Families want a voice-controlled home assistant that they can talk to across a kitchen or living room. It should show that it is listening. We need a stationary tabletop robot with a screen for a face, which turns towards the speaker, nods, plays music, makes video calls and shows recipes. It lives among children, cups and cords, so it must stay upright, trap no fingers in its own joints and stop at one press, even if its software hangs. People will carry it to another room while it runs. It must look like one quiet, smooth body.

| Target or limit | Value |
|---|---|
| Volume | 20,000 a year |
| Production cost | up to 230 dollars |
| Height; width at rest | up to 340 mm; 220 mm |
| Mass | up to 3 kg |
| Turning | 170° each way, 90°/s, 0.3 N m |
| Nodding | 15° forward, 10° back, 45°/s, 1.4 N m |
| Picture width | at least 100 mm |
| Supply | existing 12 V adapter, robot rated 53 W; 5.5 x 2.1 mm plug, up to 11 mm across and 50 mm long, on a 3.5 mm cord |
| Unplugged, standing still | at least 1 hour |
| Tilt without tipping, any pose | 15° |
| Gaps between the robot's moving and fixed outer surfaces | under 4 mm in all poses |
| Press on the screen without turning it | 2.5 N |
| Duty | 200 turns and 100 nods a day, 5 years |
| Room | 5 to 30 °C, silent at rest |
| Safety | IEC 62368-1 |

# The design

**1. What the motions and the tilt demand**

I budget 2.6 kg: about 0.65 kg fixed, 0.6 kg that only turns, and 1.3 kg that turns and nods.

- Turning: 1.9 kg at no more than 80 mm mean radius is 0.012 kg m². Reaching 90°/s in 0.1 s takes 0.012 x 15.7 = 0.19 N m.
- Nodding: I assume the upper body's centre of mass is 100 mm above and 20 mm ahead of the nod axis. At 15° forward it overhangs by 45 mm, so 1.3 x 9.81 x 0.045 = 0.57 N m.
- Tipping is worst in that same pose.

**2. A ball that nods about its own centre**

A joint at the neck would split the body where everyone looks. I put the nod axis through the centre of a spherical belly instead, 87 mm above the table. The belly has a radius of 98 mm, and the shell laps over a fixed bowl of 94.3 mm radius. With a 2.2 mm wall the running gap is 1.5 mm, and it stays even as the body nods. An axis 10 mm higher would shift the shell by 2 x 10 x sin 7.5° = 2.6 mm at full nod, and it would hit the bowl.

The bowl could turn with the body, but then the cord would pass under a moving part. I clamp it between two base halves and let a turntable revolve inside it.

A skirt on the lower base half lifts the whole robot by 20 mm. Without it the front hem would come down to about 10 mm above the table at full nod. The clutch and the head's own weight could then press a finger lying there with (3 + 0.57)/0.08 = 45 N. The skirt leaves 30 mm, more than the 25 mm of ISO 13854 for a finger. The cord leaves through a slot in its back.

**3. Weight low down**

Three steel plates, 79 mm across and 4 mm thick, add about 0.41 kg around the central shaft. With the head fully forward, the whole centre of mass lies about 118 mm up and 23 mm forward. The foot ring reaches 62 mm, so the robot tips at atan(39/118) = 18°. A ring of 55 mm, or this one without the plates, would give only about 15°, with nothing to spare. Their diameter lets the nod wheel pass 1.5 mm outside them.

**4. Turning: a pinion that walks round a fixed gear**

A stepper on the centre line would give only 0.13 N m and would block the cable path. I stand a flat 42 mm stepper off-centre on the deck. Its 20-tooth pinion runs round a fixed 80-tooth gear of module 0.8, at 40 mm centres.

- At 0.8 A it gives 0.104 x 4 x 0.9 = 0.37 N m, against 0.3 N m.
- At a standstill 0.35 A holds 0.13 x 0.35 x 4 = 0.18 N m. A 2.5 N press at the picture's edge makes 2.5 x 0.0555 = 0.14 N m.
- A 50 x 65 x 7 bearing below and a 20 x 32 x 7 bearing above, 31.5 mm apart, carry weight and tilt.
- An optical sensor reads 24 vanes on the gear, and the wide one marks home. Lugs stop the turn at 175°.

The cost aim favours this stock motor and two moulded gears over a geared servo unit.

**5. Nodding: a worm that holds and a clutch that gives**

A spur-geared motor would need current or a brake to hold the head up. A brass single-start worm of module 1.25 drives a 40-tooth acetal wheel. Its lead angle is atan(1.25/15) = 4.8°, low enough to hold by friction.

- The 33 mm gearmotor gives 0.1 x 40 x 0.35 = 1.4 N m at 300/40 = 7.5 rpm, or 45°/s.
- A child may force the head, so a disc spring of 515 N grips the wheel between a hub and a plate. It slips at 515 x 0.18 x 2 x 0.0164 = 3 N m, which limits the tooth load to 3/0.025 = 120 N.
- A magnet on the hub gives the true head angle even after a slip.
- The plain 5.98 mm stainless shaft turns in two 6 x 13 x 5 bearings. A key 14 mm off the axis carries the clutch torque into the platform.

**6. Power across two joints**

A twisted lead could cover the turning range, but 200 turns a day for 5 years is 365,000 cycles in a short bore. I use a capsule slip ring with six 2 A ways, three a pole. At 4.2 A each way carries 1.4 A. Only the supply crosses it, because the computer and the motor controller both ride above.

A loop of ten loose cores crosses the nod axis. It is gripped 13 mm from that axis, so 25° moves it only about 6 mm. A 7.4 V, 3.3 Ah pack holds 24 Wh.

The rear key latches, and its own contact holds the switch of the motor supply off, whatever the computer does.

**7. Face, sound and heat without a fan**

A 5 inch display gives a picture 111 mm wide behind a 157.2 mm round glass, leaning back 22°. Four microphones, a camera, two ear speakers and one bowl speaker complete it, and lamps in the ears and belly show that it is listening.

A fan would spoil both silence and hearing. A ten-fin black aluminium extrusion takes the processor's 5 W into the head. Air enters at the hem and bowl and leaves through slots in the back. At 6.5 K/W in 35 °C inside air, the chip reaches 35 + 5 x 6.5 = 68 °C.

**8. How 20,000 a year shapes the pieces**

- **Structure:** glass-filled PA6 mouldings for stiffness, V0 grade where the platform encloses the battery. Walls are mostly 2.2 mm with 0.6° draft. Crush ribs take up the scatter of the bearing seats.
- **Covers:** PC-ABS shells, and ABS bowl and face rim with satin chrome. The shells meet in a lapped seam with a 0.4 mm gap.
- **Gears:** the fixed gear is moulded acetal and the pinion moulded PA6. The worm wheel's slanted teeth would need a rotating mould core, so it is turned and hobbed.
- **Metal:** clutch hub die-cast in zinc, then turned; worm and shaft turned; ballast, clutch plate and shell angles stamped; heat sink sawn from extrusion.
- **Soft parts:** tape, gaskets and pads are die-cut, the screw caps moulded in TPE.
- **Bought:** motors, bearings, slip ring, sensors, display, glass, computer module, camera, microphones, speakers, battery, key and fasteners.

**Assembly from the table up**

1. Screw the inlet board to the lower base, add the bowl, and close the upper base over its flange.
2. Add the bearing support, the turntable with its bearing, and the sound box.
3. Plug in the slip ring and lower its shaft. Stack plates and gear, and clamp all with four long screws.
4. Fit motors, worm and supports to the deck on the bench. Lower it; the shaft, gear mesh and posts find their places before the bearing grips. Add the fork that turns the slip ring's rotor, and the drive board.
5. Set the clutch, fit it to the platform, and push the bow shaft through.
6. Add battery, cover, link board and frame, then front shell, face, rear shell, caps and foot ring.

For service, four capped screws release the rear shell. The link board comes off next, then three M3 screws in brass inserts open the battery pocket.

**Check against the brief**

The model below still lacks the drip shields, the acrylic coat and the step-up converter named here; it can't be released without all three.

- Volume: met by the choice of processes; 20,000/250 = 80 a working day is within reach of one mould for each piece.
- Cost: not costed; a priced parts list, with moulding and assembly, has to be set against the 230 dollars before release. Stock motors, moulded gears and stamped ballast serve it.
- Height and width: met, 321 mm (323 mm while leaning back) and 196 mm.
- Mass: met on the 2.6 kg estimate; to be weighed.
- Turning: range met; 0.37 N m calculated; torque at speed to be tested.
- Nodding: range met. On the adapter, 45°/s at 1.4 N m isn't shown: the sum has no margin, assumes a worm efficiency of 0.35 and leaves out the voltage lost in the leads. Both have to be measured, and a stronger gearmotor chosen if they cost speed. **Speed missed on battery**: the motor rail can fall to 6.5 V, which roughly halves it. A step-up converter behind the key's switch must give the nod motor 12 V; the extra load on the pack and on the loop's thin cores has to be worked out.
- Picture: met, 111 mm.
- Supply: 12 x 4.2 = 50 W of the 53 W calculated; the step-up converter's losses have to be added. The bay, at least 13 mm wide and 51 mm long, takes the plug.
- Unplugged: met by calculation, over 2 hours at about 10 W. Ideal diodes switch from adapter to pack, so it runs on while carried.
- Tilt: 18° calculated; to be tested.
- Gaps: met, 1.5 mm, and about 3.1 mm where the front shell thins near the seam.
- Screen press: met by calculation at the picture's edge, 0.14 against 0.18 N m; gear play and the motor's give still let the body move by about half a degree.
- Duty: to be tested, above all slip ring and cable loop.
- Room and silence: no fan; inside air temperature and motor hum to be tested.
- Stop with hung software: met by the key's direct contact.
- IEC 62368-1: to be tested.

One risk must still go. The joints are unsealed, so spills can enter. The inlet, drive and link boards must get an acrylic coat that leaves only their sockets bare. **Protection from drips is missed**: shields over these boards have to be worked out, because the nodding platform comes down to about 15 mm above the drive board, and leads rise from the link board where a roof would lie. A cup emptied over the running robot then has to show that nothing overheats.

Still open: the worm's holding depends on friction and needs a vibration test. If the head creeps, the worm must get a larger pitch diameter, and so a smaller lead angle.

A trade-off that I accept: a stop leaves the head where it is.

design.py (build123d, millimetres) builds the pieces and their assembly, and ends with product, the parts list, where each made piece names the folder of its shop programs. Its other words: bodies: what moves as one, the first standing still; joins: how the copies of a body hold; joints: a tree, each at 0 in the pose drawn; couples: gears, screws, belts and cables; cables: drawn only; order: each copy with the way it comes from, and how far; show: about six seconds of the product at work; yearly: how many are made in a year; spec: the ratings, loads, sizes and flows of such a product; drives: what moves each axis; tolerances: datums, sizes and fits that matter, by piece. Part 1 of 3:

FILE: design.py
import functools
import math

from build123d import *


# ---- Outer form: a belly ball and a head ball, blended by a neck
bow_z = 67  # the bow axis runs through the middle of the belly
belly_r = 98
head_y, head_z, head_r = -21, 209, 92
throat_r, nape_r = 46, 260
hem_z = 32
face_y, face_z, face_lean = -61, 224, 22
face_r, rim_cone = 79.5, 22
collar_lean, collar_reach = 30, 29  # the plane where the silver rim meets the shell
collar_bore_r, collar_drop, reveal = 83.5, 1.5, 0.5
seam_gap, seam_lap, seam_knee_r, seam_knee_rise = 0.4, 2, 25, 2.5
ear_back, ear_down, ear_reach, ear_r, grille_r = 18.5, 4, 91.5, 22.5, 18.7
glow_z, glow_d = 97, 18
bowl_gap, bowl_foot_z, bowl_rim_z = 1.5, 2, 60.5
vent_z, vent_r, vent_w, vent_pitch, vent_rows, vent_rib = 226, 34, 2, 4.5, 13, 3  # a round field of slots in the back of the head

# ---- Mouldings and their screws
wall, rib_t, draft = 2.2, 1.4, 0.6
boss_d, pilot_d, clear_d, well_d = 6.2, 2.3, 3.3, 6.8  # for 2.9 mm screws
small_boss_d, small_pilot_d, small_clear_d = 4.6, 1.75, 2.5  # for 2.2 mm screws
board_t = 1.6
small_insert, large_insert = (3, 4, 4), (4, 5, 5)  # brass heat-set inserts: thread, outside, length
crush_rib_r = 0.45  # a seat has its bearing's size, and ribs that still grip when it is moulded at its loosest

# ---- Base
base_r, sole_z, base_floor_z, base_seam_z, base_top_z = 58, 0.8, 3, 6, 14.5
foot_r, foot_w, foot_t = 62, 4.5, 1.5
ground_z = -20  # the table: the lower base's skirt lifts all else, so that the hem leaves room for a finger at full nod
base_screw_r, base_seat_z, base_post_z = 38, 3.4, 5.2
bay_w, bay_y, scoop, scoop_y = 13.3, 3, (36, 24), 32  # takes a 5.5 x 2.1 barrel plug up to 11 across and 50 long, and a finger on each side of it
cord_way, cord_nip = 4.5, 3.2  # takes the adapter's cord, 3.5 round or 2 x 4 twin, and grips it
bowl_key_w, bowl_play, sound_slots, sound_slot_r, sound_slot_w = 4, 0.7, 12, 63.8, 4.4
stop_r, stop_lug_w, stop_rib, stop_rib_x = 60, 3, 2.6, 2.4  # the lugs meet at 175 degrees
stack_screw_r, stack_angles, stack_peg_angle = 20.3, (45, 135, 240, 300), 90  # uneven, so that the stack goes together one way only
low_bearing, low_bearing_z = (50, 65, 7), 18  # 6810
top_bearing, top_bearing_z = (20, 32, 7), 49.5  # 6804
shaft_d, shaft_flat, shaft_bore_d, shaft_flange_t = 23, 10.5, 11, 3
top_grip, deck_socket, tooth_lead = 4, 5, 1  # the deck finds the shaft's pilot, the mesh and the four posts, in that order, before its bearing is gripped
slip_d, slip_h, slip_top_z, rotor_d, rotor_flat, rotor_h = 12.4, 19.5, 54, 5, 2, 5.5  # a capsule slip ring
ballast_d, ballast_bore_d, ballast_hole_d, ballast_t, ballast_count = 79, 24.5, 4.5, 4, 3  # the worm wheel passes outside the plates' rim
gear_module, gear_teeth, pinion_teeth, gear_z, gear_w = 0.8, 80, 20, 42.5, 6
gear_web_z, vane_r, vane_count, pinion_w, pinion_recess = 43.5, 29.5, 24, 7.5, 4.1
gear_gate_r, gate_room = 12.3, 6  # where the fixed gear is gated, and the room for a gate's vestige

# ---- Turntable and deck
table_r, deck_r, deck_z = 63.5, 88.5, 53
spacer_screw_r, spacer_t = 47.5, 2
fork_z, fork_t, fork_w, fork_screw = 57.5, 2, 8, (-23, 0)
deck_screw_r, deck_angles, deck_post_z = 56, (70, 150, 240, 320), 30
stepper_angle, stepper_z, stepper_w, stepper_h, stepper_pitch, stepper_pilot_d = 108, 58, 42, 20, 31, 22  # NEMA 17
worm_x, worm_module, worm_pitch_d, wheel_teeth, wheel_w, wheel_thinning = 46, 1.25, 15, 40, 10, 0.1
worm_hub, worm_thread, worm_journal, worm_hub_d, set_screw_z = 5, 13, 5, 9.4, 2.6
set_screw_d, motor_boss_h, thrust_washer, thrust_screw = 2.5, 2, (4.3, 9, 0.8), (4, 8)
worm_shaft_d, worm_bore_depth, worm_journal_d, worm_slack = 4, 10, 3.95, 0.05
motor_d, motor_h, motor_offset, motor_screws = 33, 34, 7, 26
bracket_z, bracket_foot_t, bracket_feet = 61, 2.4, [(-16, 0), (16, 0), (0, 18)]
bow_bearing, bow_bearing_x = (6, 13, 5), 63.5  # 686
bow_shaft_d, bow_nose_d, bow_nose, leg_bore_d = 5.98, 4, 4, 5.95
clip_x, clip_groove_d, clip_t = 70.4, 4, 0.7  # DIN 6799 4
support_lip, support_screw, support_peg = 1.5, (2.5, 15), (2.5, 7)
dowel_d, dowel_play, dowel_slot = 3, 0.15, 0.8  # of a support's two dowels one stands in a hole, the other in a slot that is so much longer
leg_x, leg_t, wheel_screw = 57, 3, (7.5, 6)
hub_key_r, hub_key, hub_key_slack = 14, (4, 6), 1  # the key's slot points at the axis, and is so much longer
clutch_r, clutch_land_r, clutch_web, clutch_flange_t, clutch_plate_t = 19.5, 13, 3, 3.5, 2
clutch_take_up = 0.8  # the sleeve's flats run so far past the plate, so that the spring always presses it on the wheel
wheel_hollow_r, wheel_bore_d, land_h = 20.5, 12.1, 0.3
sleeve_d, sleeve_flat, sleeve_end, sleeve_thread_z, sleeve_bore_d = 12, 5.2, -8, 2, 6  # M12 x 1
bore_lead, pilot_hub_d, magnet, magnet_seat_d = 0.5, 9, (8, 12, 3), 7.94
disc_spring, disc_spring_h = (12.2, 25, 0.7), 1.15  # DIN 2093 C 25, 1.6 high when free
bow_sensor_size, bow_sensor_z, bow_sensor_chip, bow_sensor_screw_y, bow_sensor_plug = (10, 34), 57.4, 2, 14, (-2.5, -7)
pad_y, pad_h, home_screw_x, home_z = 26, 3, 9.5, 60
lead_hole = (44, -55)
supply_d, supply_fork, loop_d, loop_fork, loop_clip = 3, (0, -22, 76), 4.5, (23.5, -32.5, 79.5), (-20, -2, 80)
loop_heading, loop_window = 45, (-41, -22)
box_r, box_z, box_t, box_gap, woofer_y = (63, 81.5), (28.5, 43.5), 1.8, (35, 74), -62
box_screw_r, box_screw_angles = 57, (85, 195, 305)
ridge_w, ridge_h, ridge_flank = 0.7, 0.4, 30  # the lid's energy director
bow_range, swivel_range, overtravel = (-10, 15), (-170, 170), 2

# ---- Platform and frame
platform_r, platform_z, platform_front, platform_rib_z, frame_z = 84, 95, -71.5, 101, 104
frame_y, frame_half, frame_depth, frame_foot_t, frame_top_z = -56, 52, 30, 2.4, 276
frame_screw_x, frame_screw_ys = 58.5, (-45, -19)
fin_window, fin_window_z = (83, 72), 209.5
angle_screw, lug_screw, lug_y, crown_screw, crown_y = (26, -65), (44, 107), 55, (30, 254), 38
wing_r, wing_w = 90.5, 60
well_floor, socket_depth, cap_d, cap_h, cap_slant = 2, 4, 8, 5.5, 36
tongue_z, tongue_play = (48, 62), 0.6  # between these heights the rear shell laps under the front one, and higher up over it
angle_w, angle_t, angle_knee_y, angle_hole, angle_leg = 10, 1.2, -73, 8, 12.5
key_z, key_d, key_flange_d, key_well_d, key_length, nut_h = 97, 12, 15, 17, 24, 6
battery, battery_y, battery_screws = (67, 56, 19.5), 24, [(-28, -9.5), (28, -9.5), (0, 57.5)]
finger_bay, lead_bay, lead_bay_wall = (9, 23), (16, 6.6), 1.9  # the lead has 5 mm free between the pack and its grommet
lead_exit_h, lead_rise_y = 15, 67.5  # the lead leaves the pack that high, within 1 mm, and swell lifts it by up to 1.5
grommet_bore_d, grommet_hole_d, grommet_d, grommet_groove, grommet_h = 5, 8, 11, 2, 5  # an open grommet for an 8 mm hole in a 2 mm wall
grommet_z = 113  # midway between the lead's lowest and highest exit
battery_pad, battery_room = (50, 8, 5), 3.5  # the pads are squeezed by 30%, and let the pack swell by 2 mm
foam_t, foam_gap = 2, 1.4  # the ears' gaskets are squeezed by 30%

# ---- Face, measured from the front of the glass
glass_r, glass_room, glass_t, glass_edge = 78.6, 0.3, 1.5, 0.4  # at -20 C the rim's lip closes on the glass by 0.26 a side
tape_r, tape_t, glass_key = 78, 0.5, (4, 1.2, 0.7)  # a notch in the back of the glass, at the crown, clocks it
screen, panel = (111, 62.5), (121, 76, 3.2)  # a 5 inch display module
mic_x, mic_y, mic_port_d = 39.5, 44.5, 1.5
mic_d, mic_h = 6, 4
camera_y, camera_w, lens_d = 59, 8.5, 6
case_r, case_t, face_screw_y, face_screw_xs = 76.5, 2, 56.5, (42, 18)
touch_slot, touch_y = (12, 2), -42.5  # for the touch sensor's tail
face_board_z, pad_t, pad_gap, spreader_t = -12, 1.5, 1, 2
module, module_holes, module_stack, chip = (55, 40, 1.2), (24, 16.5), 1.5, (15, 15, 2.4)  # Compute Module 4
module_plugs, module_coax, aerial_y, aerial = (2.5, 16.96), (22, -8), -65, (30, 9, 0.2)
spreader, spreader_y, spreader_screw = (122, 61), 2.5, (57, 10)
fin_count, fin_pitch, fin_h, fin_root, fin_tip = 10, 8.5, 24, 2, 1.4
cover, cover_t, cover_rim_z, cover_back_z = (130, 104), 1.8, -7.5, -26.5

# ---- Ears, measured from the outer edge of the light ring
grille_rings, grille_pitch, grille_t, grille_crown, grille_edge = 9, 1.85, 1.2, 0.8, -1.2
grille_ledge, grille_relief = -2.8, (4, 5, 0.6)
grille_hole_d = 1  # the finest core pin
ear_cone, ear_land_z, ear_seat_z = 20, -0.6, -5.5  # the cone lets the mould's slides leave
ear_screw_r, driver_w, basket_r, driver_flange_t, cup_flange_t = 18.4, 36, 14.2, 1.5, 3.2

# ---- Boards: size, screw holes, and sockets as (x, y, angle)
inlet_size, inlet_at, inlet_z, inlet_holes = (36, 20), (0, bay_y - 6), 14, [(-14.6, 0), (14.6, 0)]
inlet_sockets = {"jack": (2.35, -4.7, 0), "out": (0, 4.9, 180)}  # the upright plug stands under the middle of the shaft's bore
drive_size, drive_at, drive_z = (70, 39), (0, -57.5), 59
drive_holes = [(x, y) for x in (-31.5, 31.5) for y in (-16, 16)]
drive_sockets = {"stepper": (-22, 15, 0), "home": (-11, 15, 0), "supply": (0, 7.5, 0), "link": (13.5, 15, 0), "angle": (11, -4.5, 90), "motor": (30, 5, 90), "speaker": (31, -5, 90)}
link_size, link_at, link_z = (70, 66), (0, battery_y), 127.5
link_holes = [(x, y) for x in (-31.5, 31.5) for y in (-25.5, 25.5)]
link_sockets = {"drive": (-13, -28.5, 0), "face": (15, -28.5, 0), "sound": (21, -20.5, 180), "belly": (-32, -16, 90), "key": (0, 29.5, 0), "battery": (-17, 27, 0),
                "speaker left": (31.5, -7, 90), "lamp left": (31.2, 2, 270), "speaker right": (-31.5, -7, 90), "lamp right": (-31.2, 2, 90)}
face_board_size = (104, 74)
face_board_holes = [(x, y) for x in (-47, 47) for y in (-32.5, 32.5)]
face_sockets = {"link": (0, -33, 0), "sound": (20, -33, 0), "usb": (-21, -33, 0), "mic 1": (35, 33, 180), "mic 2": (-35, 33, 180), "mic 3": (-35, -33, 0), "mic 4": (35, -33, 0), "camera": (18, 32, 180), "display": (6, 32, 180)}
belly_size, belly_depth, belly_holes = (31, 18), 11, [(-12, 0), (12, 0)]
ear_board_r, ear_board_bore_r, ear_tab = 25, 13, (12, 30)
ear_socket = (0, -25, 180)


# ---- What follows from these
def polar(r, angle):
    return r * math.cos(math.radians(angle)), r * math.sin(math.radians(angle))


def ring_of(r, count, first=0):
    return [polar(r, first + 360 * k / count) for k in range(count)]


def pair(x, y):
    return [(-x, y), (x, y)]


def corners(x, y):
    return pair(x, -y) + pair(x, y)


def moved(spots, by):
    return [(x + by[0], y + by[1]) for x, y in spots]


def leaning(angle):
    """The way that a plane looks which leans back by this angle."""
    return Vector(0, -1, 0).rotate(Axis.X, -angle)


slope = math.tan(math.radians(draft))
lift = Pos(0, 0, -ground_z)  # the pieces are drawn from the top of the skirt, and placed so that the foot ring stands at 0
head, belly = Vector(0, head_y, head_z), Vector(0, 0, bow_z)
face_plane = Plane((0, face_y, face_z), (1, 0, 0), leaning(face_lean))
collar_plane = Plane(head + leaning(collar_lean) * collar_reach, (1, 0, 0), leaning(collar_lean))
collar_in_face = Plane(face_plane.location.inverse() * collar_plane.location)
rearward = Plane((0, 0, 0), (-1, 0, 0), (0, 1, 0))  # sketches on it read (-x, z) and are raised along +y
seam_knee = head + collar_plane.y_dir * seam_knee_rise
gate_flat = Plane((0, -math.sqrt(belly_r**2 - (bow_z - hem_z) ** 2), hem_z + 1.3), (1, 0, 0), face_plane.y_dir)
glow_plane = Plane(belly + Vector(0, -math.sqrt(belly_r**2 - (glow_z - bow_z) ** 2), glow_z - bow_z), (1, 0, 0), face_plane.z_dir)
ear_ways = [Vector(side, 0, 0).rotate(Axis.Y, side * ear_down).rotate(Axis.Z, side * ear_back) for side in (1, -1)]
ear_planes = [Plane(head + way * ear_reach, Vector(0, 0, 1).cross(way), way) for way in ear_ways]
bowl_r = belly_r - wall - bowl_gap
bowl_ledge_z, spigot_r = base_seam_z - wall, base_r - wall - 0.15
bow_shaft_x = belly_r - wall - 0.3  # its ends back the seam of the shells against a grip
low_top_z = low_bearing_z + low_bearing[2]
ballast_z = low_top_z + shaft_flange_t
stack_top_z = ballast_z + ballast_count * ballast_t
deck_top_z = deck_z + wall
platform_top_z = platform_z + wall
battery_top_z = platform_top_z + battery[2]
pocket_top_z = battery_top_z + battery_room
insert_floor_z = pocket_top_z - small_insert[2] - 1.5
base_screws, stack_screws, stack_peg = ring_of(base_screw_r, 4, 45), [polar(stack_screw_r, angle) for angle in stack_angles], polar(stack_screw_r, stack_peg_angle)
spacer_screws, deck_screws = ring_of(spacer_screw_r, 3, 105), [polar(deck_screw_r, angle) for angle in deck_angles]
box_screws = [polar(box_screw_r, angle) for angle in box_screw_angles]
gear_centres = gear_module * (gear_teeth + pinion_teeth) / 2
pinion_at = polar(gear_centres, stepper_angle)
stepper_place = lift * Location((*pinion_at, stepper_z), (0, 0, stepper_angle))
stepper_holes = corners(stepper_pitch / 2, stepper_pitch / 2)
stepper_screws = [tuple((stepper_place * Pos(*hole)).position)[:2] for hole in stepper_holes]
worm_at = (worm_x, (worm_pitch_d + worm_module * wheel_teeth) / 2)
worm_z = deck_z + motor_boss_h + thrust_washer[2]
worm_top_z = worm_z + worm_hub + worm_thread + worm_journal
hood_z, thrust_z = worm_top_z - worm_journal + 0.5, (worm_top_z + 0.2, worm_top_z + 6)
worm_lead = math.pi * worm_module
lead_angle = math.degrees(math.atan(worm_module / worm_pitch_d))
wheel_tip_r = worm_module * (wheel_teeth / 2 + 1)
web_z = ((wheel_w - clutch_web) / 2, (wheel_w + clutch_web) / 2)
hub_seat_z, hub_x = leg_x - worm_x + wheel_w / 2, bow_bearing_x - 0.1
hub_end_z = hub_seat_z + hub_x - leg_x
worm_start = bow_z - worm_z - 2.75 * worm_lead  # puts a groove against the wheel's tooth
gearmotor_screws = moved(pair(motor_screws / 2, motor_offset), worm_at)
bracket_screws = moved(bracket_feet, worm_at)
support_screws = corners(bow_bearing_x + support_screw[0], support_screw[1])
sleeve_tip = sleeve_end - magnet[2]
bow_sensor_x = worm_x - wheel_w / 2 + (sleeve_end + sleeve_tip) / 2 - bow_sensor_chip
bow_sensor_screws = [(bow_sensor_x, y) for y in (-bow_sensor_screw_y, bow_sensor_screw_y)]
battery_lead_at = (link_sockets["battery"][0], battery_y + battery[1] / 2)
lead_bay_size = (lead_bay[0], 2 * lead_bay[1])  # its front half lies in the pocket
grommet_at = (battery_lead_at[0], battery_lead_at[1] + lead_bay[1] + (lead_bay_wall - (pocket_top_z - platform_top_z) * slope) / 2)  # in the middle of the drafted wall
grommet_plane = Plane((*grommet_at, grommet_z), rearward.x_dir, rearward.z_dir)
home_screws = pair(home_screw_x, -vane_r)
pads = [(-leg_x - leg_t / 2, y) for y in (-pad_y, pad_y)]
frame_screws = [spot for y in frame_screw_ys for spot in pair(frame_screw_x, y)]
case_z = -glass_t - tape_t
case_back_z = case_z - case_t
face_screws = pair(face_screw_xs[0], -face_screw_y) + pair(face_screw_xs[1], face_screw_y)
rear_screws = [(pair(*lug_screw), lug_y), (pair(*crown_screw), crown_y)]
chip_z = face_board_z - board_t
module_z = chip_z - module_stack - module[2]
spreader_z = module_z - chip[2] - pad_gap
ear_screws = ring_of(ear_screw_r, 4, 45)
grille_holes = [(0, 0)] + [spot for k in range(1, grille_rings + 1) for spot in ring_of(k * grille_pitch, 6 * k)]
gasket_z = ear_seat_z - board_t
driver_z = gasket_z - foam_gap
cup_z = driver_z - driver_flange_t
angle_plane = Plane((0, angle_knee_y, frame_z + angle_t), (1, 0, 0), face_plane.z_dir)  # the front of the angles' legs
key_seat_y = round(math.sqrt(belly_r**2 - (key_z + key_well_d / 2 - bow_z) ** 2) - 1, 1)
key_nut_y = key_seat_y - wall


# ---- Features
def turn(points, mode=Mode.ADD, on=Plane.XY):
    """Revolves a half section of (r, z) points about the plane's normal."""
    with BuildSketch(Plane(on.origin, on.x_dir, -on.y_dir)) as half:
        Polygon(*points, align=None)
    revolve(half.sketch, Axis(on.origin, on.z_dir), mode=mode)


def boss(spots, d, root, tip, mode=Mode.ADD, on=Plane.XY):
    """Drafted round posts, d across at their tips. Subtracted, they are cored wells."""
    radii = (d / 2 + abs(tip - root) * slope, d / 2)
    with Locations(*[on.location * Pos(x, y, (root + tip) / 2) for x, y in spots]):
        Cone(*(radii if tip > root else radii[::-1]), abs(tip - root), mode=mode)


def bore(spots, d, start, end, on=Plane.XY, mode=Mode.SUBTRACT):
    """Straight holes."""
    with Locations(*[on.location * Pos(x, y, (start + end) / 2) for x, y in spots]):
        Cylinder(d / 2, abs(end - start), mode=mode)


def cored(spots, d, mouth, end, on=Plane.XY):
    """Deep holes of that mean size, drafted toward the mouth where the core pin leaves."""
    boss(spots, d - abs(end - mouth) * slope, mouth, end, Mode.SUBTRACT, on)


def peg(spots, d, root, tip, lead=0.4, on=Plane.XY):
    """Posts with a chamfer at their tips."""
    way = 1 if tip > root else -1
    boss(spots, d, root, tip - way * lead, on=on)
    with Locations(*[on.location * Pos(x, y, tip - way * lead / 2) for x, y in spots]):
        Cone(*(d / 2, d / 2 - lead)[::way], lead)


def cable_grip(at, heading, d, root):
    """Two round posts, between which a lead is pinched and bends without an edge, on a web that it lies on."""
    x, y, z = at
    way, post = 1 if z > root else -1, 3.6
    boss(moved(ring_of((d + post - 0.4) / 2, 2, heading + 90), (x, y)), post, root, z + way * (d / 2 + 1.2))
    pad([(x, y)], (2, d + post), root, z - way * d / 2, angle=heading)


def pad(spots, size, root, tip, r=0, angle=0, mode=Mode.ADD, on=Plane.XY, taper=draft):
    """Drafted blocks, of that size at their roots. Subtracted, they are pockets and windows."""
    way = 1 if tip > root else -1
    with BuildSketch(Plane(on.offset(root).origin, on.x_dir, on.z_dir * way)) as outline:
        with Locations(*[(x, y * way) for x, y in spots]):
            RectangleRounded(*size, r, rotation=angle * way) if r else Rectangle(*size, rotation=angle * way)
    extrude(outline.sketch, abs(tip - root), taper=taper, mode=mode)


def spokes(angles, inner, outer, root, tip):
    """Radial ribs."""
    for angle in angles:
        pad([polar((inner + outer) / 2, angle)], (outer - inner, rib_t), root, tip, angle=angle)


def crush_ribs(spots, root, tip, on=Plane.XY):
    """Round ribs along a seat, each with a lead-in at its tip."""
    way = 1 if tip > root else -1
    bore(spots, 2 * crush_rib_r, root, tip - way, on, Mode.ADD)
    with Locations(*[on.location * Pos(x, y, tip - way / 2) for x, y in spots]):
        Cone(*(crush_rib_r, crush_rib_r - 0.2)[::way], 1)


def crush(d):
    """How far a rib stands out of a seat of that size."""
    return 0.1 if d < 40 else 0.15


def on_shaft(d, count):
    return ring_of(d / 2 + crush(d) - crush_rib_r, count, 180 / count)


def in_bore(d, count):
    return ring_of(d / 2 - crush(d) + crush_rib_r, count, 180 / count)


def funnel(d, mouth, way, lead, on=Plane.XY):
    """The lead-in of a bore that runs on along the plane's normal, that way. It runs out through the bore's ribs."""
    turn([(0, mouth), (d / 2 + lead, mouth), (d / 2 - 0.3, mouth + way * (lead + 0.3)), (0, mouth + way * (lead + 0.3))], Mode.SUBTRACT, on)


def across(points, x0, x1, mode=Mode.ADD):
    """A side view of (y, z) points, run along x."""
    with BuildSketch(Plane.YZ.offset(x0)) as side:
        Polygon(*points, align=None)
    extrude(side.sketch, x1 - x0, dir=(1, 0, 0), mode=mode)


def gear_outline(module, teeth, thinning=0.08, pointed=False):
    """Involute teeth of 20 degrees, one of them on +x. pointed: the thin, low stubs in which their lead-ins end."""
    pitch_r, pressure = module * teeth / 2, math.radians(20)
    base_circle, root_r, tip_r = pitch_r * math.cos(pressure), pitch_r - 1.25 * module, pitch_r + module

    def half_tooth(r):
        roll = math.acos(min(base_circle / r, 1))
        return math.degrees((math.pi * module / 2 - thinning) / (2 * pitch_r) + math.tan(pressure) - pressure - math.tan(roll) + roll)

    flank = [(r, half_tooth(r)) for r in (root_r, pitch_r, tip_r)]
    if pointed:
        flank = [((root_r + r) / 2 - (r - root_r) / 20, angle / 2.5) for r, angle in flank]
    with BuildSketch() as outline:
        with BuildLine():
            for k in range(teeth):
                rising, falling = ([polar(r, 360 * k / teeth + side * angle) for r, angle in flank] for side in (-1, 1))
                ThreePointArc(*rising)
                Line(rising[-1], falling[-1])
                ThreePointArc(*falling[::-1])
                Line(falling[0], polar(root_r, 360 * (k + 1) / teeth - flank[0][1]))
        make_face()
    return outline.sketch


def pointed_gear(teeth, back, tip):
    """A spur gear whose teeth are pointed at one end, so that they find their mesh as they slide in."""
    full_z = tip - math.copysign(tooth_lead, tip - back)
    full, stubs = gear_outline(gear_module, teeth), gear_outline(gear_module, teeth, pointed=True)
    add(Solid.make_loft([(Pos(0, 0, z) * outline).wire() for z, outline in ((full_z, full), (tip, stubs))], ruled=True))
    extrude(Pos(0, 0, full_z) * full, back - full_z, dir=(0, 0, 1))


def flatted(d, flat, on, both=False):
    """A round with a flat, or two, at that distance along the plane's x."""
    with BuildSketch(on) as outline:
        Circle(d / 2)
        with Locations((0 if both else flat - d, 0)):
            Rectangle(2 * flat if both else 2 * d, 2 * d, mode=Mode.INTERSECT)
    return outline.sketch


@functools.cache
def skin(depth=0.0):
    """The pear, at that depth under its surface. The neck is the path of a ball that rolls between the arcs of throat and nape."""
    span, spine = (head - belly).length, (head - belly).normalized()
    centres = []
    for side, r in ((-1, throat_r), (1, nape_r)):
        along = ((belly_r + r) ** 2 - (head_r + r) ** 2 + span**2) / (2 * span)
        centres.append(belly + spine * along + spine.cross(Vector(side, 0, 0)) * math.sqrt((belly_r + r) ** 2 - along**2))
    throat, nape = centres
    first, last = (belly - throat).normalized(), (head - throat).normalized()
    rings = []
    for k in range(13):
        inward = first.rotate(Axis.X, first.get_angle(last) * k / 12)
        front = throat + inward * throat_r
        r = (nape_r**2 - (front - nape).length ** 2) / (2 * (front - nape).dot(inward) - 2 * nape_r)
        ball = front + inward * r
        a, b = ball - inward * (r - depth), ball + (nape - ball).normalized() * (r - depth)
        rings.append((Plane((a + b) / 2, a - b, Vector(1, 0, 0).cross(b - a)), (b - a).length / 2))
    parts = [Solid.make_loft([Wire.make_circle(r, plane) for plane, r in rings])]
    for centre, r, (plane, _), pole in ((belly, belly_r - depth, rings[0], -90), (head, head_r - depth, rings[-1], 90)):
        latitude = math.degrees(math.asin((plane.origin - centre).dot(plane.z_dir) / r))
        parts.append(Solid.make_sphere(r, Plane(centre, plane.x_dir, plane.z_dir), *sorted((pole, latitude))))
    return Solid(Shell([face for part in parts for face in part.faces() if face.geom_type != GeomType.PLANE])).fix()


@functools.cache
def before_seam(shift, reach=400):
    """All that lies in front of the side seam, which rises from the belly's centre to the head's and then follows the rim."""
    down, up = (belly - seam_knee).normalized() * reach, collar_plane.y_dir * reach
    knee = seam_knee + Vector(0, shift, 0)
    with BuildPart() as region:
        with BuildSketch(Plane.YZ) as side:
            Polygon(*[(p.Y, p.Z) for p in (knee + down, knee, knee + up)], (-reach, (knee + up).Z), (-reach, (knee + down).Z), align=None)
            fillet(side.vertices().sort_by_distance((knee.Y, knee.Z, 0))[0], seam_knee_r)
        extrude(amount=reach, both=True)
    return region.part


def trim_hem(way):
    """Cuts a shell at the hem, which rises from the seam by the draft."""
    across([(-way * 120, hem_z - 120 * slope), (way * 120, hem_z + 120 * slope), (way * 120, -50), (-way * 120, -50)], -120, 120, Mode.SUBTRACT)


# ---- Base
def cord_notch():
    with BuildPart() as notch:
        pad([(0, base_r + 6)], (cord_way, 24), 0, cord_way)
    return notch.part


def make_lower_base():
    with BuildPart() as part:
        inner, top, wall_top = spigot_r - 1.8, base_seam_z + 1.5, base_top_z - 2.2
        foot_z = ground_z + sole_z  # the skirt ends there in a flange for the foot ring
        turn([(0, sole_z), (base_r - wall, sole_z), (base_r - wall + 0.2, foot_z), (foot_r + 1.4, foot_z), (foot_r + 1.35, foot_z + wall), (base_r + 1.7, foot_z + wall), (base_r + 0.2, foot_z + wall + 1.5), (base_r, sole_z + 1), (base_r - 0.05, bowl_ledge_z), (spigot_r, bowl_ledge_z), (spigot_r - 0.05, top - 0.5), (spigot_r - 0.5, top), (inner, top), (inner - 0.05, base_floor_z), (0, base_floor_z)])
        turn([(foot_r - foot_w - 0.2, ground_z), (foot_r + 0.2, ground_z), (foot_r + 0.2, ground_z + foot_t), (foot_r - foot_w - 0.2, ground_z + foot_t)], Mode.SUBTRACT)
        pad([(-spigot_r, 0)], (2.4, bowl_key_w), bowl_ledge_z, base_seam_z - 0.3)
        boss(base_screws, well_d + 3.6, base_floor_z, base_post_z)
        bore(base_screws, well_d, 0, base_seat_z)
        bore(base_screws, clear_d, 0, base_post_z)
        # the plug bay with its finger scoops, and the way for the cord
        bay_at, bay_length = (0, (bay_y + inner) / 2), inner - bay_y
        pad([bay_at], (bay_w + 3.6, bay_length), base_floor_z, wall_top)
        pad([(0, scoop_y)], [side + 3.6 for side in scoop], base_floor_z, wall_top, r=9.8)
        pad([bay_at], (bay_w, bay_length + 0.6), base_top_z, 0, mode=Mode.SUBTRACT)
        pad([(0, scoop_y)], scoop, base_top_z, 0, r=8, mode=Mode.SUBTRACT)
        add(cord_notch(), mode=Mode.SUBTRACT)
        pad([(0, foot_r)], (cord_way + 0.5, 16), ground_z, 0.5, mode=Mode.SUBTRACT)  # the cord slides up the skirt through this slot
        boss(pair(cord_way / 2, spigot_r - 0.7), cord_way - cord_nip, cord_way, foot_t)
        # the inlet board's posts and ledges, and a hollow for its jack
        boss(moved(inlet_holes, inlet_at), small_boss_d, base_floor_z, inlet_z)
        cored(moved(inlet_holes, inlet_at), small_pilot_d, inlet_z, base_floor_z)
        pad(pair(bay_w / 2 + 0.9, bay_y - 0.9), (1.6, 2.4), base_floor_z, inlet_z)
        pad([(0, bay_y - 7)], (bay_w - 2.8, 16), base_floor_z, sole_z + 1, mode=Mode.SUBTRACT, taper=0)
    return part.part


def make_upper_base():
    with BuildPart() as part:
        under = base_top_z - 2
        turn([(0, base_top_z), (base_r - 1.1, base_top_z), (base_r - 0.1, base_top_z - 1), (base_r, base_seam_z), (base_r - wall, base_seam_z), (base_r - wall - 0.1, under), (0, under)])
        pilot_r = low_bearing[0] / 2 + 1.9
        turn([(pilot_r, base_top_z), (pilot_r + 1.5, base_top_z), (pilot_r + 1.4, base_top_z + 1), (pilot_r + 0.2, base_top_z + 1)])
        # the pilot ring is open where the bearing support has its gate
        pad([(pilot_r, 0)], (gate_room, gate_room), base_top_z, base_top_z + 1, mode=Mode.SUBTRACT, taper=-draft)
        peg([stack_peg], clear_d - 0.15, base_top_z, base_top_z + 3)
        boss(base_screws + stack_screws, boss_d, under, base_post_z)
        cored(base_screws, pilot_d, base_post_z, base_top_z - 1.1)
        cored(stack_screws, pilot_d, base_top_z, base_post_z)
        # room for the inlet board and the plug
        pad([inlet_at], [side + 1 for side in inlet_size], under, base_top_z, r=2, mode=Mode.SUBTRACT, taper=0)
        pad([(0, bay_y + 25)], (bay_w - 1, 52), under, under + 0.7, mode=Mode.SUBTRACT, taper=0)
        # the fixed lug of the swivel stop
        pad(pair(stop_rib_x, 1.2 - stop_r), (stop_rib, 4), base_seam_z, base_top_z - 1.5)
    return part.part


def bowl_ball(r):
    with Locations((0, 0, bow_z)):
        Sphere(r)


def make_bowl():
    """It stands still, clamped between the two halves of the base, so that the cord passes under nothing that turns."""
    with BuildPart() as room:
        bowl_ball(bowl_r - wall)
        split(bisect_by=Plane.XY.offset(bowl_foot_z + wall))
        boss([(0, 0)], 2 * (base_r + wall + 0.2), 0, base_seam_z, Mode.SUBTRACT)
    with BuildPart() as part:
        bowl_ball(bowl_r)
        split(bisect_by=Plane.XY.offset(bowl_foot_z))
        split(bisect_by=Plane.XY.offset(bowl_rim_z), keep=Keep.BOTTOM)
        fillet(edges().sort_by(Axis.Z)[0], 1)
        add(room.part, mode=Mode.SUBTRACT)
        # the flange, its keyway, and the notch for the cord
        boss([(0, 0)], 2 * base_r + bowl_play, 0, bowl_ledge_z, Mode.SUBTRACT)
        bore([(0, 0)], 2 * spigot_r + bowl_play, bowl_ledge_z, base_seam_z)
        pad([(-spigot_r, 0)], (2.4 + bowl_play, bowl_key_w + 0.3), bowl_ledge_z, base_seam_z, mode=Mode.SUBTRACT, taper=0)
        add(cord_notch(), mode=Mode.SUBTRACT)
        # sound openings round the underside
        with BuildSketch(Plane.XY.offset(bowl_foot_z)):
            with Locations(*[Rot(0, 0, 90 + 360 * k / sound_slots) for k in range(1, sound_slots)]):
                SlotArc(Edge.make_circle(sound_slot_r, start_angle=-11, end_angle=11), sound_slot_w)
        extrude(amount=wall, mode=Mode.SUBTRACT)
    return part.part


def make_foot_ring():
    with BuildPart() as part:
        with BuildSketch():
            Circle(foot_r)
            Circle(foot_r - foot_w, mode=Mode.SUBTRACT)
            with Locations((0, foot_r)):
                Rectangle(bay_w + 2, 30, mode=Mode.SUBTRACT)
            fillet(vertices().filter_by(lambda v: v.Y > 10), 1.5)
        extrude(amount=foot_t)
    return part.part


def make_bearing_support():
    with BuildPart() as part:
        seat = low_bearing[0] / 2  # bore of a 6810 bearing
        turn([(seat - 2.35, base_top_z), (seat + 1.8, base_top_z), (seat + 1.75, low_bearing_z), (seat, low_bearing_z), (seat, low_top_z - 0.5), (seat - 0.5, low_top_z), (seat - 2.5, low_top_z)])
        crush_ribs(on_shaft(low_bearing[0], 12), low_bearing_z, low_top_z - 0.6)
        # four lugs for the screws, and one for the pegs of base and shaft
        boss([*stack_screws, stack_peg], 6.8, low_top_z, base_top_z)
        cored([*stack_screws, stack_peg], clear_d, base_top_z, low_top_z)
    return part.part


def make_fixed_shaft():
    with BuildPart() as part:
        seat, top = top_bearing[0] / 2, top_bearing_z + top_bearing[2] + 0.5  # bore of a 6804 bearing
        r, mouth, flange, pilot = shaft_d / 2, shaft_bore_d / 2, low_bearing[0] / 2 + 2, stack_screw_r - 3.6
        grip_z = top_bearing_z + top_grip
        turn([(9.6, low_top_z), (flange, low_top_z), (flange, ballast_z), (r + 0.25, ballast_z), (r, top_bearing_z), (seat, top_bearing_z), (seat, grip_z), (seat - 0.15, grip_z + 0.4), (seat - 0.2, top - 0.7), (seat - 0.9, top),
              (mouth + 0.8, top), (mouth, top - 0.8), (mouth, slip_top_z), (7.6, slip_top_z), (8.55, low_top_z + 1.5)])
        turn([(pilot - 1.6, low_top_z), (pilot, low_top_z), (pilot, low_top_z - 1), (pilot - 0.4, low_top_z - 1.5), (pilot - 1.6, low_top_z - 1.5)])
        crush_ribs(on_shaft(top_bearing[0], 8), top_bearing_z, grip_z)
        peg([stack_peg], clear_d - 0.35, low_top_z, low_top_z - 3)
        # ribs that hold the slip ring against the neck
        spokes(range(30, 360, 60), slip_d / 2 + 0.05, 8.6, slip_top_z, slip_top_z - 12)
        crush_ribs(in_bore(slip_d, 6), slip_top_z, slip_top_z - 11.5)
        # the flat clocks the ballast and the gear
        pad([(shaft_flat + 2.5, 0)], (5.2, 20), top, ballast_z, mode=Mode.SUBTRACT)
        bore(stack_screws, clear_d, low_top_z, ballast_z)
    return part.part


def make_ballast_plate():
    keyed = flatted(ballast_bore_d, shaft_flat + 0.4, Plane.XY)
    with BuildPart() as part:
        with BuildSketch():
            Circle(ballast_d / 2)
            add(keyed, mode=Mode.SUBTRACT)
            with Locations(*stack_screws):
                Circle(ballast_hole_d / 2, mode=Mode.SUBTRACT)
            # a notch in the middle of the flat clears the fixed gear's gate
            SlotCenterPoint((shaft_flat, 0), (gear_gate_r, 0), ballast_hole_d, mode=Mode.SUBTRACT)
        extrude(amount=ballast_t)
    return part.part


def make_fixed_gear():
    with BuildPart() as part:
        top, web_top, hub, rim = gear_z + gear_w, gear_web_z + wall, shaft_d / 2 + 2.4, vane_r - 1
        pointed_gear(gear_teeth, gear_z, top)
        boss([(0, 0)], 2 * rim, top, web_top, Mode.SUBTRACT)
        boss([(0, 0)], 2 * rim, gear_z, gear_web_z, Mode.SUBTRACT)
        boss([(0, 0)], 2 * hub, web_top, top)
        boss([(0, 0)], 2 * hub, gear_web_z, stack_top_z)
        boss(stack_screws, 7.4, gear_web_z, stack_top_z)
        # vanes by which the home sensor checks the count of steps; the wide one is home
        for k in range(vane_count):
            angle = 360 * k / vane_count - 90
            pad([polar(vane_r, angle)], (1.4, 2.5 if k else 5), top, deck_z - 0.7, angle=angle)
        extrude(flatted(shaft_d + 0.4, shaft_flat + 0.17, Plane.XY.offset(stack_top_z)), top - stack_top_z, taper=draft, mode=Mode.SUBTRACT)
        bore(stack_screws, clear_d, stack_top_z, top)
    return part.part


# ---- Swivelling group
def make_turntable():
    with BuildPart() as part:
        floor_z, hole, pilot = low_bearing_z - wall, low_bearing[1] / 2 - 2, low_bearing[1] / 2 + wall + 0.1
        turn([(hole, floor_z), (table_r - 1.9, floor_z), (table_r - 1.8, floor_z - 3.5), (table_r - 0.05, floor_z - 3.5), (table_r, floor_z), (table_r, low_bearing_z), (hole, low_bearing_z)])
        turn([(pilot, low_bearing_z), (pilot + 1.7, low_bearing_z), (pilot + 1.6, low_bearing_z + 3), (pilot + 0.4, low_bearing_z + 3), (pilot + 0.05, low_bearing_z + 2.5)])
        boss(spacer_screws, boss_d, low_bearing_z, low_top_z)
        peg(deck_screws, boss_d, low_bearing_z, deck_post_z, 0.5)
        boss(box_screws, boss_d, low_bearing_z, box_z[0])
        spokes(deck_angles + box_screw_angles, pilot + 1, deck_screw_r - 1.5, low_bearing_z, low_bearing_z + 2.5)
        cored(spacer_screws, pilot_d, low_top_z, low_bearing_z - 1)
        cored(deck_screws, pilot_d, deck_post_z, low_bearing_z)
        cored(box_screws, pilot_d, box_z[0], low_bearing_z)
        # a window under the speaker
        with BuildSketch(Plane.XY.offset(floor_z)):
            SlotArc(Edge.make_circle(table_r - 12, start_angle=261, end_angle=279), 17)
        extrude(amount=wall, mode=Mode.SUBTRACT)
        # the turning lug of the swivel stop
        pad([(0, stop_r + 1.2)], (stop_lug_w, 4), floor_z, base_seam_z + 1)
    return part.part


def make_bearing_spacer():
    with BuildPart() as part:
        seat, top = low_bearing[1] / 2, low_top_z + spacer_t  # outside of a 6810 bearing
        turn([(seat - 2, low_top_z), (seat, low_top_z), (seat, low_bearing_z + 0.8), (seat + 0.5, low_bearing_z + 0.3), (seat + wall - 0.05, low_bearing_z + 0.3), (seat + wall + 0.05, low_top_z), (seat + 6, low_top_z), (seat + 6, top), (seat - 2, top)])
        crush_ribs(in_bore(low_bearing[1], 10), low_top_z, low_bearing_z + 1.1)
        with BuildSketch(Plane.XY.offset(low_top_z)):
            with PolarLocations(spacer_screw_r - 4, 3, 105):
                SlotCenterToCenter(8, 10)
        extrude(amount=spacer_t)
        bore(spacer_screws, clear_d, low_top_z, top)
    return part.part


def speaker_box(inset, bottom, top, taper=draft):
    """The ring, that far inside its outline: a swelling for the driver in front, and a cut-out for the bow motor."""
    inner, outer, lean = box_r[0] + inset, box_r[1] - inset, (top - bottom) * math.tan(math.radians(taper))
    with BuildPart() as ring:
        turn([(inner + lean, bottom), (outer - lean, bottom), (outer, top), (inner, top)])
        pad([(0, woofer_y)], (38.6 - 2 * inset, 38.6 - 2 * inset), top, bottom, r=6 - inset, taper=taper)
        pad([polar(70, box_gap[0])], (60, box_gap[1] + 2 * inset + 2 * lean), bottom, top, angle=box_gap[0], mode=Mode.SUBTRACT, taper=taper)
    return ring.part


def make_speaker_enclosure():
    bottom, top = box_z
    outside, inside = speaker_box(0, bottom, top), speaker_box(box_t, bottom + box_t, top)
    with BuildPart() as part:
        add(outside)
        add(inside, mode=Mode.SUBTRACT)
        for angle in box_screw_angles:
            pad([polar(box_screw_r + 1.5, angle)], (11.4, 9), bottom, bottom + box_t, r=2, angle=angle, taper=0)
        bore(box_screws, clear_d, bottom, bottom + box_t)
        boss(moved(ear_screws, (0, woofer_y)), small_boss_d + 0.6, bottom + box_t, bottom + 7)
        bore(moved(ear_screws, (0, woofer_y)), small_pilot_d, bottom, bottom + 5.8)
        bore([(0, woofer_y)], 2 * basket_r + 0.6, bottom, bottom + box_t)
    return part.part


def make_enclosure_lid():
    """Welded on by ultrasound: the lip locates it, and the ridge, which is drawn into the enclosure's rim, starts the melt."""
    top = box_z[1]
    ridge_outside, ridge_inside = (speaker_box((box_t - side * ridge_w) / 2, top - ridge_h, top, side * ridge_flank) for side in (1, -1))
    plate, lip, hollow = speaker_box(0, top, top + box_t), speaker_box(box_t + 0.15, top - 1.2, top), speaker_box(box_t + 1.35, top - 1.2, top)
    with BuildPart() as part:
        add(ridge_outside)
        add(ridge_inside, mode=Mode.SUBTRACT)
        add(lip)
        add(hollow, mode=Mode.SUBTRACT)
        add(plate)
        bore([lead_hole], 2.6, top, top + box_t)
    return part.part


def make_deck():
    with BuildPart() as part:
        seat, lip_z, rib_z = top_bearing[1] / 2, top_bearing_z + top_bearing[2], deck_z - 4.5  # outside of a 6804 bearing
        turn([(seat + 2, deck_top_z), (deck_r, deck_top_z), (deck_r, deck_z), (deck_r - 0.05, rib_z), (deck_r - 1.8, rib_z), (deck_r - 1.9, deck_z), (seat + 2, deck_z)])
        turn([(seat - 2, lip_z), (seat, lip_z), (seat, top_bearing_z + 0.5), (seat + 0.5, top_bearing_z), (seat + 2.35, top_bearing_z), (seat + 2.45, deck_z + 1), (seat + 2.35, lip_z + 2), (seat - 2, lip_z + 2)])
        crush_ribs(in_bore(top_bearing[1], 8), lip_z, top_bearing_z + 0.6)
        spokes([*deck_angles, 88, 132, 180, 210, 270, 300], 36, deck_r - 1, deck_z, rib_z)
        spokes([0], leg_x - 1, deck_r - 1, deck_z, rib_z)
        # a notch that clocks the rotor's fork, and the post for its screw
        pad([(-seat, 0)], (8, fork_w + 0.2), fork_z, lip_z + 3, mode=Mode.SUBTRACT, taper=0)
        boss([fork_screw], small_boss_d, deck_top_z, fork_z)
        # the stepper's seat: its screws' heads are sunk, clear of the vanes
        boss(stepper_screws, 9.4, deck_top_z, stepper_z)
        boss([pinion_at], stepper_pilot_d + 3.6, deck_top_z, stepper_z)
        bore(stepper_screws, 6, deck_z, stepper_z - wall)
        bore(stepper_screws, 3.4, deck_z, stepper_z)
        # wells that reach down to the turntable's posts, and end in sockets with a lead-in
        mouth = deck_post_z - deck_socket
        boss(deck_screws, well_d + 3.4, deck_z, mouth)
        boss(deck_screws, well_d, deck_top_z, deck_post_z + 2, Mode.SUBTRACT)
        boss(deck_screws, boss_d + 0.3, mouth, deck_post_z, Mode.SUBTRACT)
        for spot in deck_screws:
            funnel(boss_d + 0.4, mouth, 1, 1, Plane((*spot, 0)))
        bore(deck_screws, clear_d, deck_post_z, deck_post_z + 2)
        boss(support_screws, boss_d, deck_z, deck_z - 7)
        cored(support_screws, pilot_d, deck_top_z, deck_z - 7)
        boss(bracket_screws, boss_d, deck_top_z, bracket_z)
        cored(bracket_screws, pilot_d, bracket_z, deck_z)
        boss(home_screws, small_boss_d, deck_top_z, home_z)
        boss(moved(drive_holes, drive_at), small_boss_d, deck_top_z, drive_z)
        boss(bow_sensor_screws, small_boss_d, deck_top_z, bow_sensor_z)
        bore([*home_screws, *bow_sensor_screws, fork_screw, *moved(drive_holes, drive_at)], small_pilot_d, deck_z, home_z)
        cable_grip(supply_fork, 90, supply_d, deck_top_z)
        cable_grip(loop_fork, loop_heading, loop_d, deck_top_z)
        # pilots of the motors, a hole and a slot for the dowels of each support, and the way for the bow motor's leads
        bore([pinion_at], stepper_pilot_d + 0.1, deck_z, stepper_z)
        bore([worm_at], 14.6, deck_z, deck_top_z)
        bore(gearmotor_screws, 3.4, deck_z, deck_top_z)
        dowel_x, dowel_y = bow_bearing_x + support_peg[0], support_peg[1]
        bore(pair(dowel_x, dowel_y), dowel_d, deck_z, deck_top_z)
        with BuildSketch(Plane.XY.offset(deck_z)):
            with Locations(*pair(dowel_x, -dowel_y)):
                SlotCenterToCenter(dowel_slot, dowel_d, rotation=90)
        extrude(amount=wall, mode=Mode.SUBTRACT)
        bore([lead_hole], 10, deck_z, deck_top_z)
        # windows for the worm wheel and the home sensor
        pad([(worm_x, -0.5)], (wheel_w + 2, 2 * wheel_tip_r + 3), deck_z, deck_top_z, r=1.5, mode=Mode.SUBTRACT, taper=0)
        pad([(0, -vane_r)], (6.5, 9.5), deck_z, deck_top_z, r=0.8, mode=Mode.SUBTRACT, taper=0)
    return part.part


def make_rotor_fork():
    """Turns the slip ring's rotor by its flats. It goes on after the deck, in plain view, and is open toward the leads."""
    slot, top = rotor_flat + 0.15, fork_z + fork_t
    with BuildPart() as part:
        with BuildSketch(Plane.XY.offset(fork_z)):
            RectangleRounded(13, 12, 1.5)
            with Locations((fork_screw[0] / 2, 0)):
                SlotCenterToCenter(-fork_screw[0], fork_w)
            Polygon((-slot, 3), (-slot, -3), (-slot - 1.5, -6), (slot + 1.5, -6), (slot, -3), (slot, 3), align=None, mode=Mode.SUBTRACT)
            with Locations(fork_screw):
                Circle(small_clear_d / 2, mode=Mode.SUBTRACT)
        extrude(amount=fork_t)
        pad([(0, 0)], (2 * slot + 1, 7), fork_z, top - 1, mode=Mode.SUBTRACT, taper=45)
    return part.part

def make_pinion():
    with BuildPart() as part:
        top = pinion_w + 2.5
        pointed_gear(pinion_teeth, pinion_w, 0)
        boss([(0, 0)], 9, pinion_w, top)
        boss([(0, 0)], 10.4, 0, pinion_recess, Mode.SUBTRACT)
        extrude(flatted(4.92, 1.96, Plane.XY), top, mode=Mode.SUBTRACT)  # 0.08 tight on the stepper's 5 mm shaft, 4.5 over its flat
        turn([(0, top - 0.6), (2.2, top - 0.6), (2.8, top), (0, top)], Mode.SUBTRACT)
    return part.part


def worm_groove(r):
    """Half the groove's width at that radius."""
    return (worm_lead / 2 + worm_slack) / 2 + (r - worm_pitch_d / 2) * math.tan(math.radians(20))


def make_worm():
    tip, root, hub, journal = worm_pitch_d / 2 + worm_module, worm_pitch_d / 2 - 1.25 * worm_module, worm_hub_d / 2, worm_journal_d / 2
    end = worm_hub + worm_thread
    with BuildPart() as groove:
        with BuildLine() as path:
            Helix(worm_lead, worm_lead, worm_pitch_d / 2)
        with BuildSketch(Plane.XZ):
            Polygon((root, -worm_groove(root)), (tip + 0.3, -worm_groove(tip + 0.3)), (tip + 0.3, worm_groove(tip + 0.3)), (root, worm_groove(root)), align=None)
        sweep(path=path.line, is_frenet=True)
    with BuildPart() as part:
        turn([(0, 0), (hub, 0), (hub, worm_hub), (tip, worm_hub), (tip, end - 1.2), (hub, end), (journal, end), (journal, end + worm_journal - 0.6), (journal - 0.6, end + worm_journal), (0, end + worm_journal)])
        for k in range(7):
            with Locations((0, 0, worm_start + (k - 1) * worm_lead)):
                add(groove.part, mode=Mode.SUBTRACT)
        r = worm_shaft_d / 2
        turn([(0, 0), (r + 0.3, 0), (r, 0.3), (r, worm_bore_depth), (0, worm_bore_depth + 1.2)], Mode.SUBTRACT)
        bore([(0, set_screw_z)], set_screw_d, 0, tip, Plane.XZ)  # M2.5
    return part.part


def make_worm_bracket():
    with BuildPart() as part:
        inner, side, back = worm_pitch_d / 2 + worm_module + 1.2, bracket_feet[1][0] + 4, bracket_feet[2][1] + 4
        seat, top = thrust_z
        turn([(0, hood_z), (inner, hood_z), (inner + 0.2, bracket_z), (inner + 2.6, bracket_z), (inner + 2.4, hood_z + 1.8), (inner + 1.2, hood_z + 3), (0, hood_z + 3)])
        boss([(0, 0)], 2 * large_insert[1], hood_z + 2, top)
        spokes([0, 90, 180], 3.5, inner + 0.8, hood_z + 3, hood_z + 6)
        # the foot: a screw on each side of the worm takes its thrust, and the third the push of the wheel
        with BuildSketch(Plane.XY.offset(bracket_z)):
            Polygon((-side, -4), (side, -4), (side, 4), (4, back), (-4, back), (-side, 4), align=None)
            fillet(vertices(), 3)
            Circle(inner + 1, mode=Mode.SUBTRACT)
        extrude(amount=bracket_foot_t)
        # open toward the wheel
        across([(-5.5, hood_z + 4), (-5.5, hood_z - 0.5), (-2, bracket_z), (-20, bracket_z), (-20, hood_z + 4)], -inner - 3, inner + 3, Mode.SUBTRACT)
        bore(bracket_feet, clear_d, bracket_z, bracket_z + bracket_foot_t)
        # the journal's bore, and over it the insert for the M4 screw that is set down on the worm's end until its float is gone, and locked
        r = large_insert[1] / 2
        turn([(0, hood_z), (2.5, hood_z), (2.1, hood_z + 0.4), (2.1, seat), (r, seat), (r, top), (0, top)], Mode.SUBTRACT)
    return part.part


def make_shaft_support():
    """Its origin is the middle of the bearing's inner face; +x points outward."""
    with BuildPart() as part:
        seat, depth, sole = bow_bearing[1] / 2, bow_bearing[2], deck_top_z - bow_z  # outside of a 686 bearing
        back = depth + support_lip
        turn([(seat + 0.4, 0), (seat + 2.4, 0), (seat + 2.5, back), (seat - 1.2, back), (seat - 1.2, depth), (seat, depth), (seat, 0.4)], on=Plane.YZ)
        crush_ribs(in_bore(bow_bearing[1], 6), depth, 0.5, Plane.YZ)
        with BuildSketch(Plane.YZ.offset(back - 2)):
            Polygon((-11, sole + 1), (11, sole + 1), (7.5, 2), (-7.5, 2), align=None)
            Circle(seat + 1, mode=Mode.SUBTRACT)
        extrude(amount=2)
        pad([(back / 2 - 0.75, 0)], (back + 1.5, 39), sole, sole + 2.2, taper=0)
        across([(-1, sole + 2), (1, sole + 2), (1, -seat - 1), (-1, -seat - 1)], 0.5, back - 1)
        peg([(support_peg[0], y) for y in (-support_peg[1], support_peg[1])], dowel_d - dowel_play - 2 * wall * slope, sole, sole - wall - 0.5, 0.5)
        bore([(support_screw[0], y) for y in (-support_screw[1], support_screw[1])], clear_d, sole, sole + 2.2)
    return part.part


# ---- Bowing group
def make_bow_shaft():
    """A plain axle with a tapered nose at each end: it goes in either way round and at any angle, until the clip on its tail stops it."""
    with BuildPart() as part:
        r, groove = bow_shaft_d / 2, clip_groove_d / 2
        half = [(r, clip_x), (groove, clip_x), (groove, clip_x + clip_t + 0.05), (r, clip_x + clip_t + 0.05), (r, bow_shaft_x - bow_nose), (bow_nose_d / 2, bow_shaft_x), (0, bow_shaft_x)]
        turn([(a, -b) for a, b in half[::-1]] + half, on=Plane.YZ)
    return part.part


def make_worm_wheel():
    """Its axis is z, and +y is up. The teeth are a right-hand helix at the worm's lead angle, and run in grease."""
    twist = math.degrees(wheel_w * math.tan(math.radians(lead_angle)) / (worm_module * wheel_teeth / 2))
    teeth = Rot(0, 0, -twist / 2) * gear_outline(worm_module, wheel_teeth, wheel_thinning)
    with BuildPart() as part:
        add(Solid.extrude_linear_with_rotation(teeth.face(), (0, 0, 0), (0, 0, wheel_w), twist))
        # two hollows, the lands on the web that the clutch grips, and the bore
        for face_z, land_z, way in ((0, web_z[0], 1), (wheel_w, web_z[1], -1)):
            turn([(0, face_z), (wheel_hollow_r, face_z), (wheel_hollow_r, land_z), (clutch_land_r, land_z), (clutch_land_r - land_h, land_z + way * land_h), (0, land_z + way * land_h)], Mode.SUBTRACT)
        r = wheel_bore_d / 2
        turn([(0, web_z[0]), (r, web_z[0]), (r, web_z[1] - 0.7), (r + 0.7, web_z[1]), (0, web_z[1])], Mode.SUBTRACT)
    return part.part


def make_clutch_hub(stock=0.0):
    """Carries the wheel between its flange and the clutch plate, and the bow sensor's magnet on its tip. Its pilot goes through the platform's leg up to the bearing, and a key passes the torque.
    stock: what the die leaves on sleeve and bore."""
    back = web_z[1] + clutch_flange_t
    with BuildPart() as part:
        r, seat, hole, pilot = sleeve_d / 2, magnet_seat_d / 2, sleeve_bore_d / 2, pilot_hub_d / 2
        as_cast = [(seat + stock, sleeve_tip), (seat + 1.3 * stock, sleeve_end), (r + stock, sleeve_end), (r + 1.5 * stock, web_z[1])]
        as_turned = [(seat - 0.3, sleeve_tip), (seat, sleeve_tip + 0.3), (seat, sleeve_end), (r - 0.7, sleeve_end), (r, sleeve_end + 0.7), (r, web_z[1])]
        turn([(0, sleeve_tip), *(as_cast if stock else as_turned), (clutch_r, web_z[1]), (clutch_r - 0.05, back),
              (pilot + 0.5, back), (pilot, hub_seat_z), (pilot - 0.06, hub_end_z - 1), (pilot - 0.5, hub_end_z), (0, hub_end_z)])
        pad(pair(sleeve_flat + 1.9, 0), (4, 14), sleeve_end, web_z[0] + clutch_take_up, mode=Mode.SUBTRACT)
        boss(pair(*wheel_screw), boss_d, back, hub_seat_z)
        cored(pair(*wheel_screw), pilot_d + 0.15, hub_seat_z, back - 2)
        pad([(0, hub_key_r)], [side + 0.8 for side in hub_key], back, hub_seat_z - 0.3, r=1.4)
        pad([(0, hub_key_r)], [side - 0.02 for side in hub_key], hub_seat_z - 0.3, hub_seat_z + leg_t, r=1)
        chamfer(faces().filter_by(Plane.XY).sort_by_distance((0, hub_key_r, hub_seat_z + leg_t))[0].edges(), 0.4)
        if stock:
            turn([(0, sleeve_tip), (hole - stock, sleeve_tip), (hole - 2 * stock, web_z[1]), (hole - stock, hub_end_z - bore_lead - stock), (hole + bore_lead, hub_end_z), (0, hub_end_z)], Mode.SUBTRACT)
        else:
            bore([(0, 0)], sleeve_bore_d, sleeve_tip, hub_end_z)
            funnel(sleeve_bore_d, hub_end_z, -1, bore_lead)
    return part.part


def make_clutch_plate():
    keyed = flatted(sleeve_d + 0.2, sleeve_flat + 0.1, Plane.XY, both=True)
    with BuildPart() as part:
        with BuildSketch():
            Circle(clutch_r)
            add(keyed, mode=Mode.SUBTRACT)
        extrude(amount=clutch_plate_t)
    return part.part


def lug_windows():
    """Through these the mould reaches the undersides of the lugs' pegs."""
    with BuildPart() as windows:
        pad(pair(lug_screw[0], lug_y - socket_depth / 2), (boss_d + 2.4, socket_depth + 1.6), platform_z, lug_screw[1])
    return windows.part


def key_slot():
    """The slot for the clutch hub's key, and the slide's core for it. Its ribs run right through, so that the core draws; the key's chamfer is the lead-in."""
    with BuildPart() as slot:
        with BuildSketch(Plane.YZ.offset(leg_x - 2)):
            with Locations((0, bow_z + hub_key_r)):
                RectangleRounded(hub_key[0], hub_key[1] + hub_key_slack, 1)
                with Locations(*corners(hub_key[0] / 2 - crush(hub_key[0]) + crush_rib_r, hub_key[1] / 4)):
                    Circle(crush_rib_r, mode=Mode.SUBTRACT)
        extrude(amount=leg_t + 3)
    return slot.part
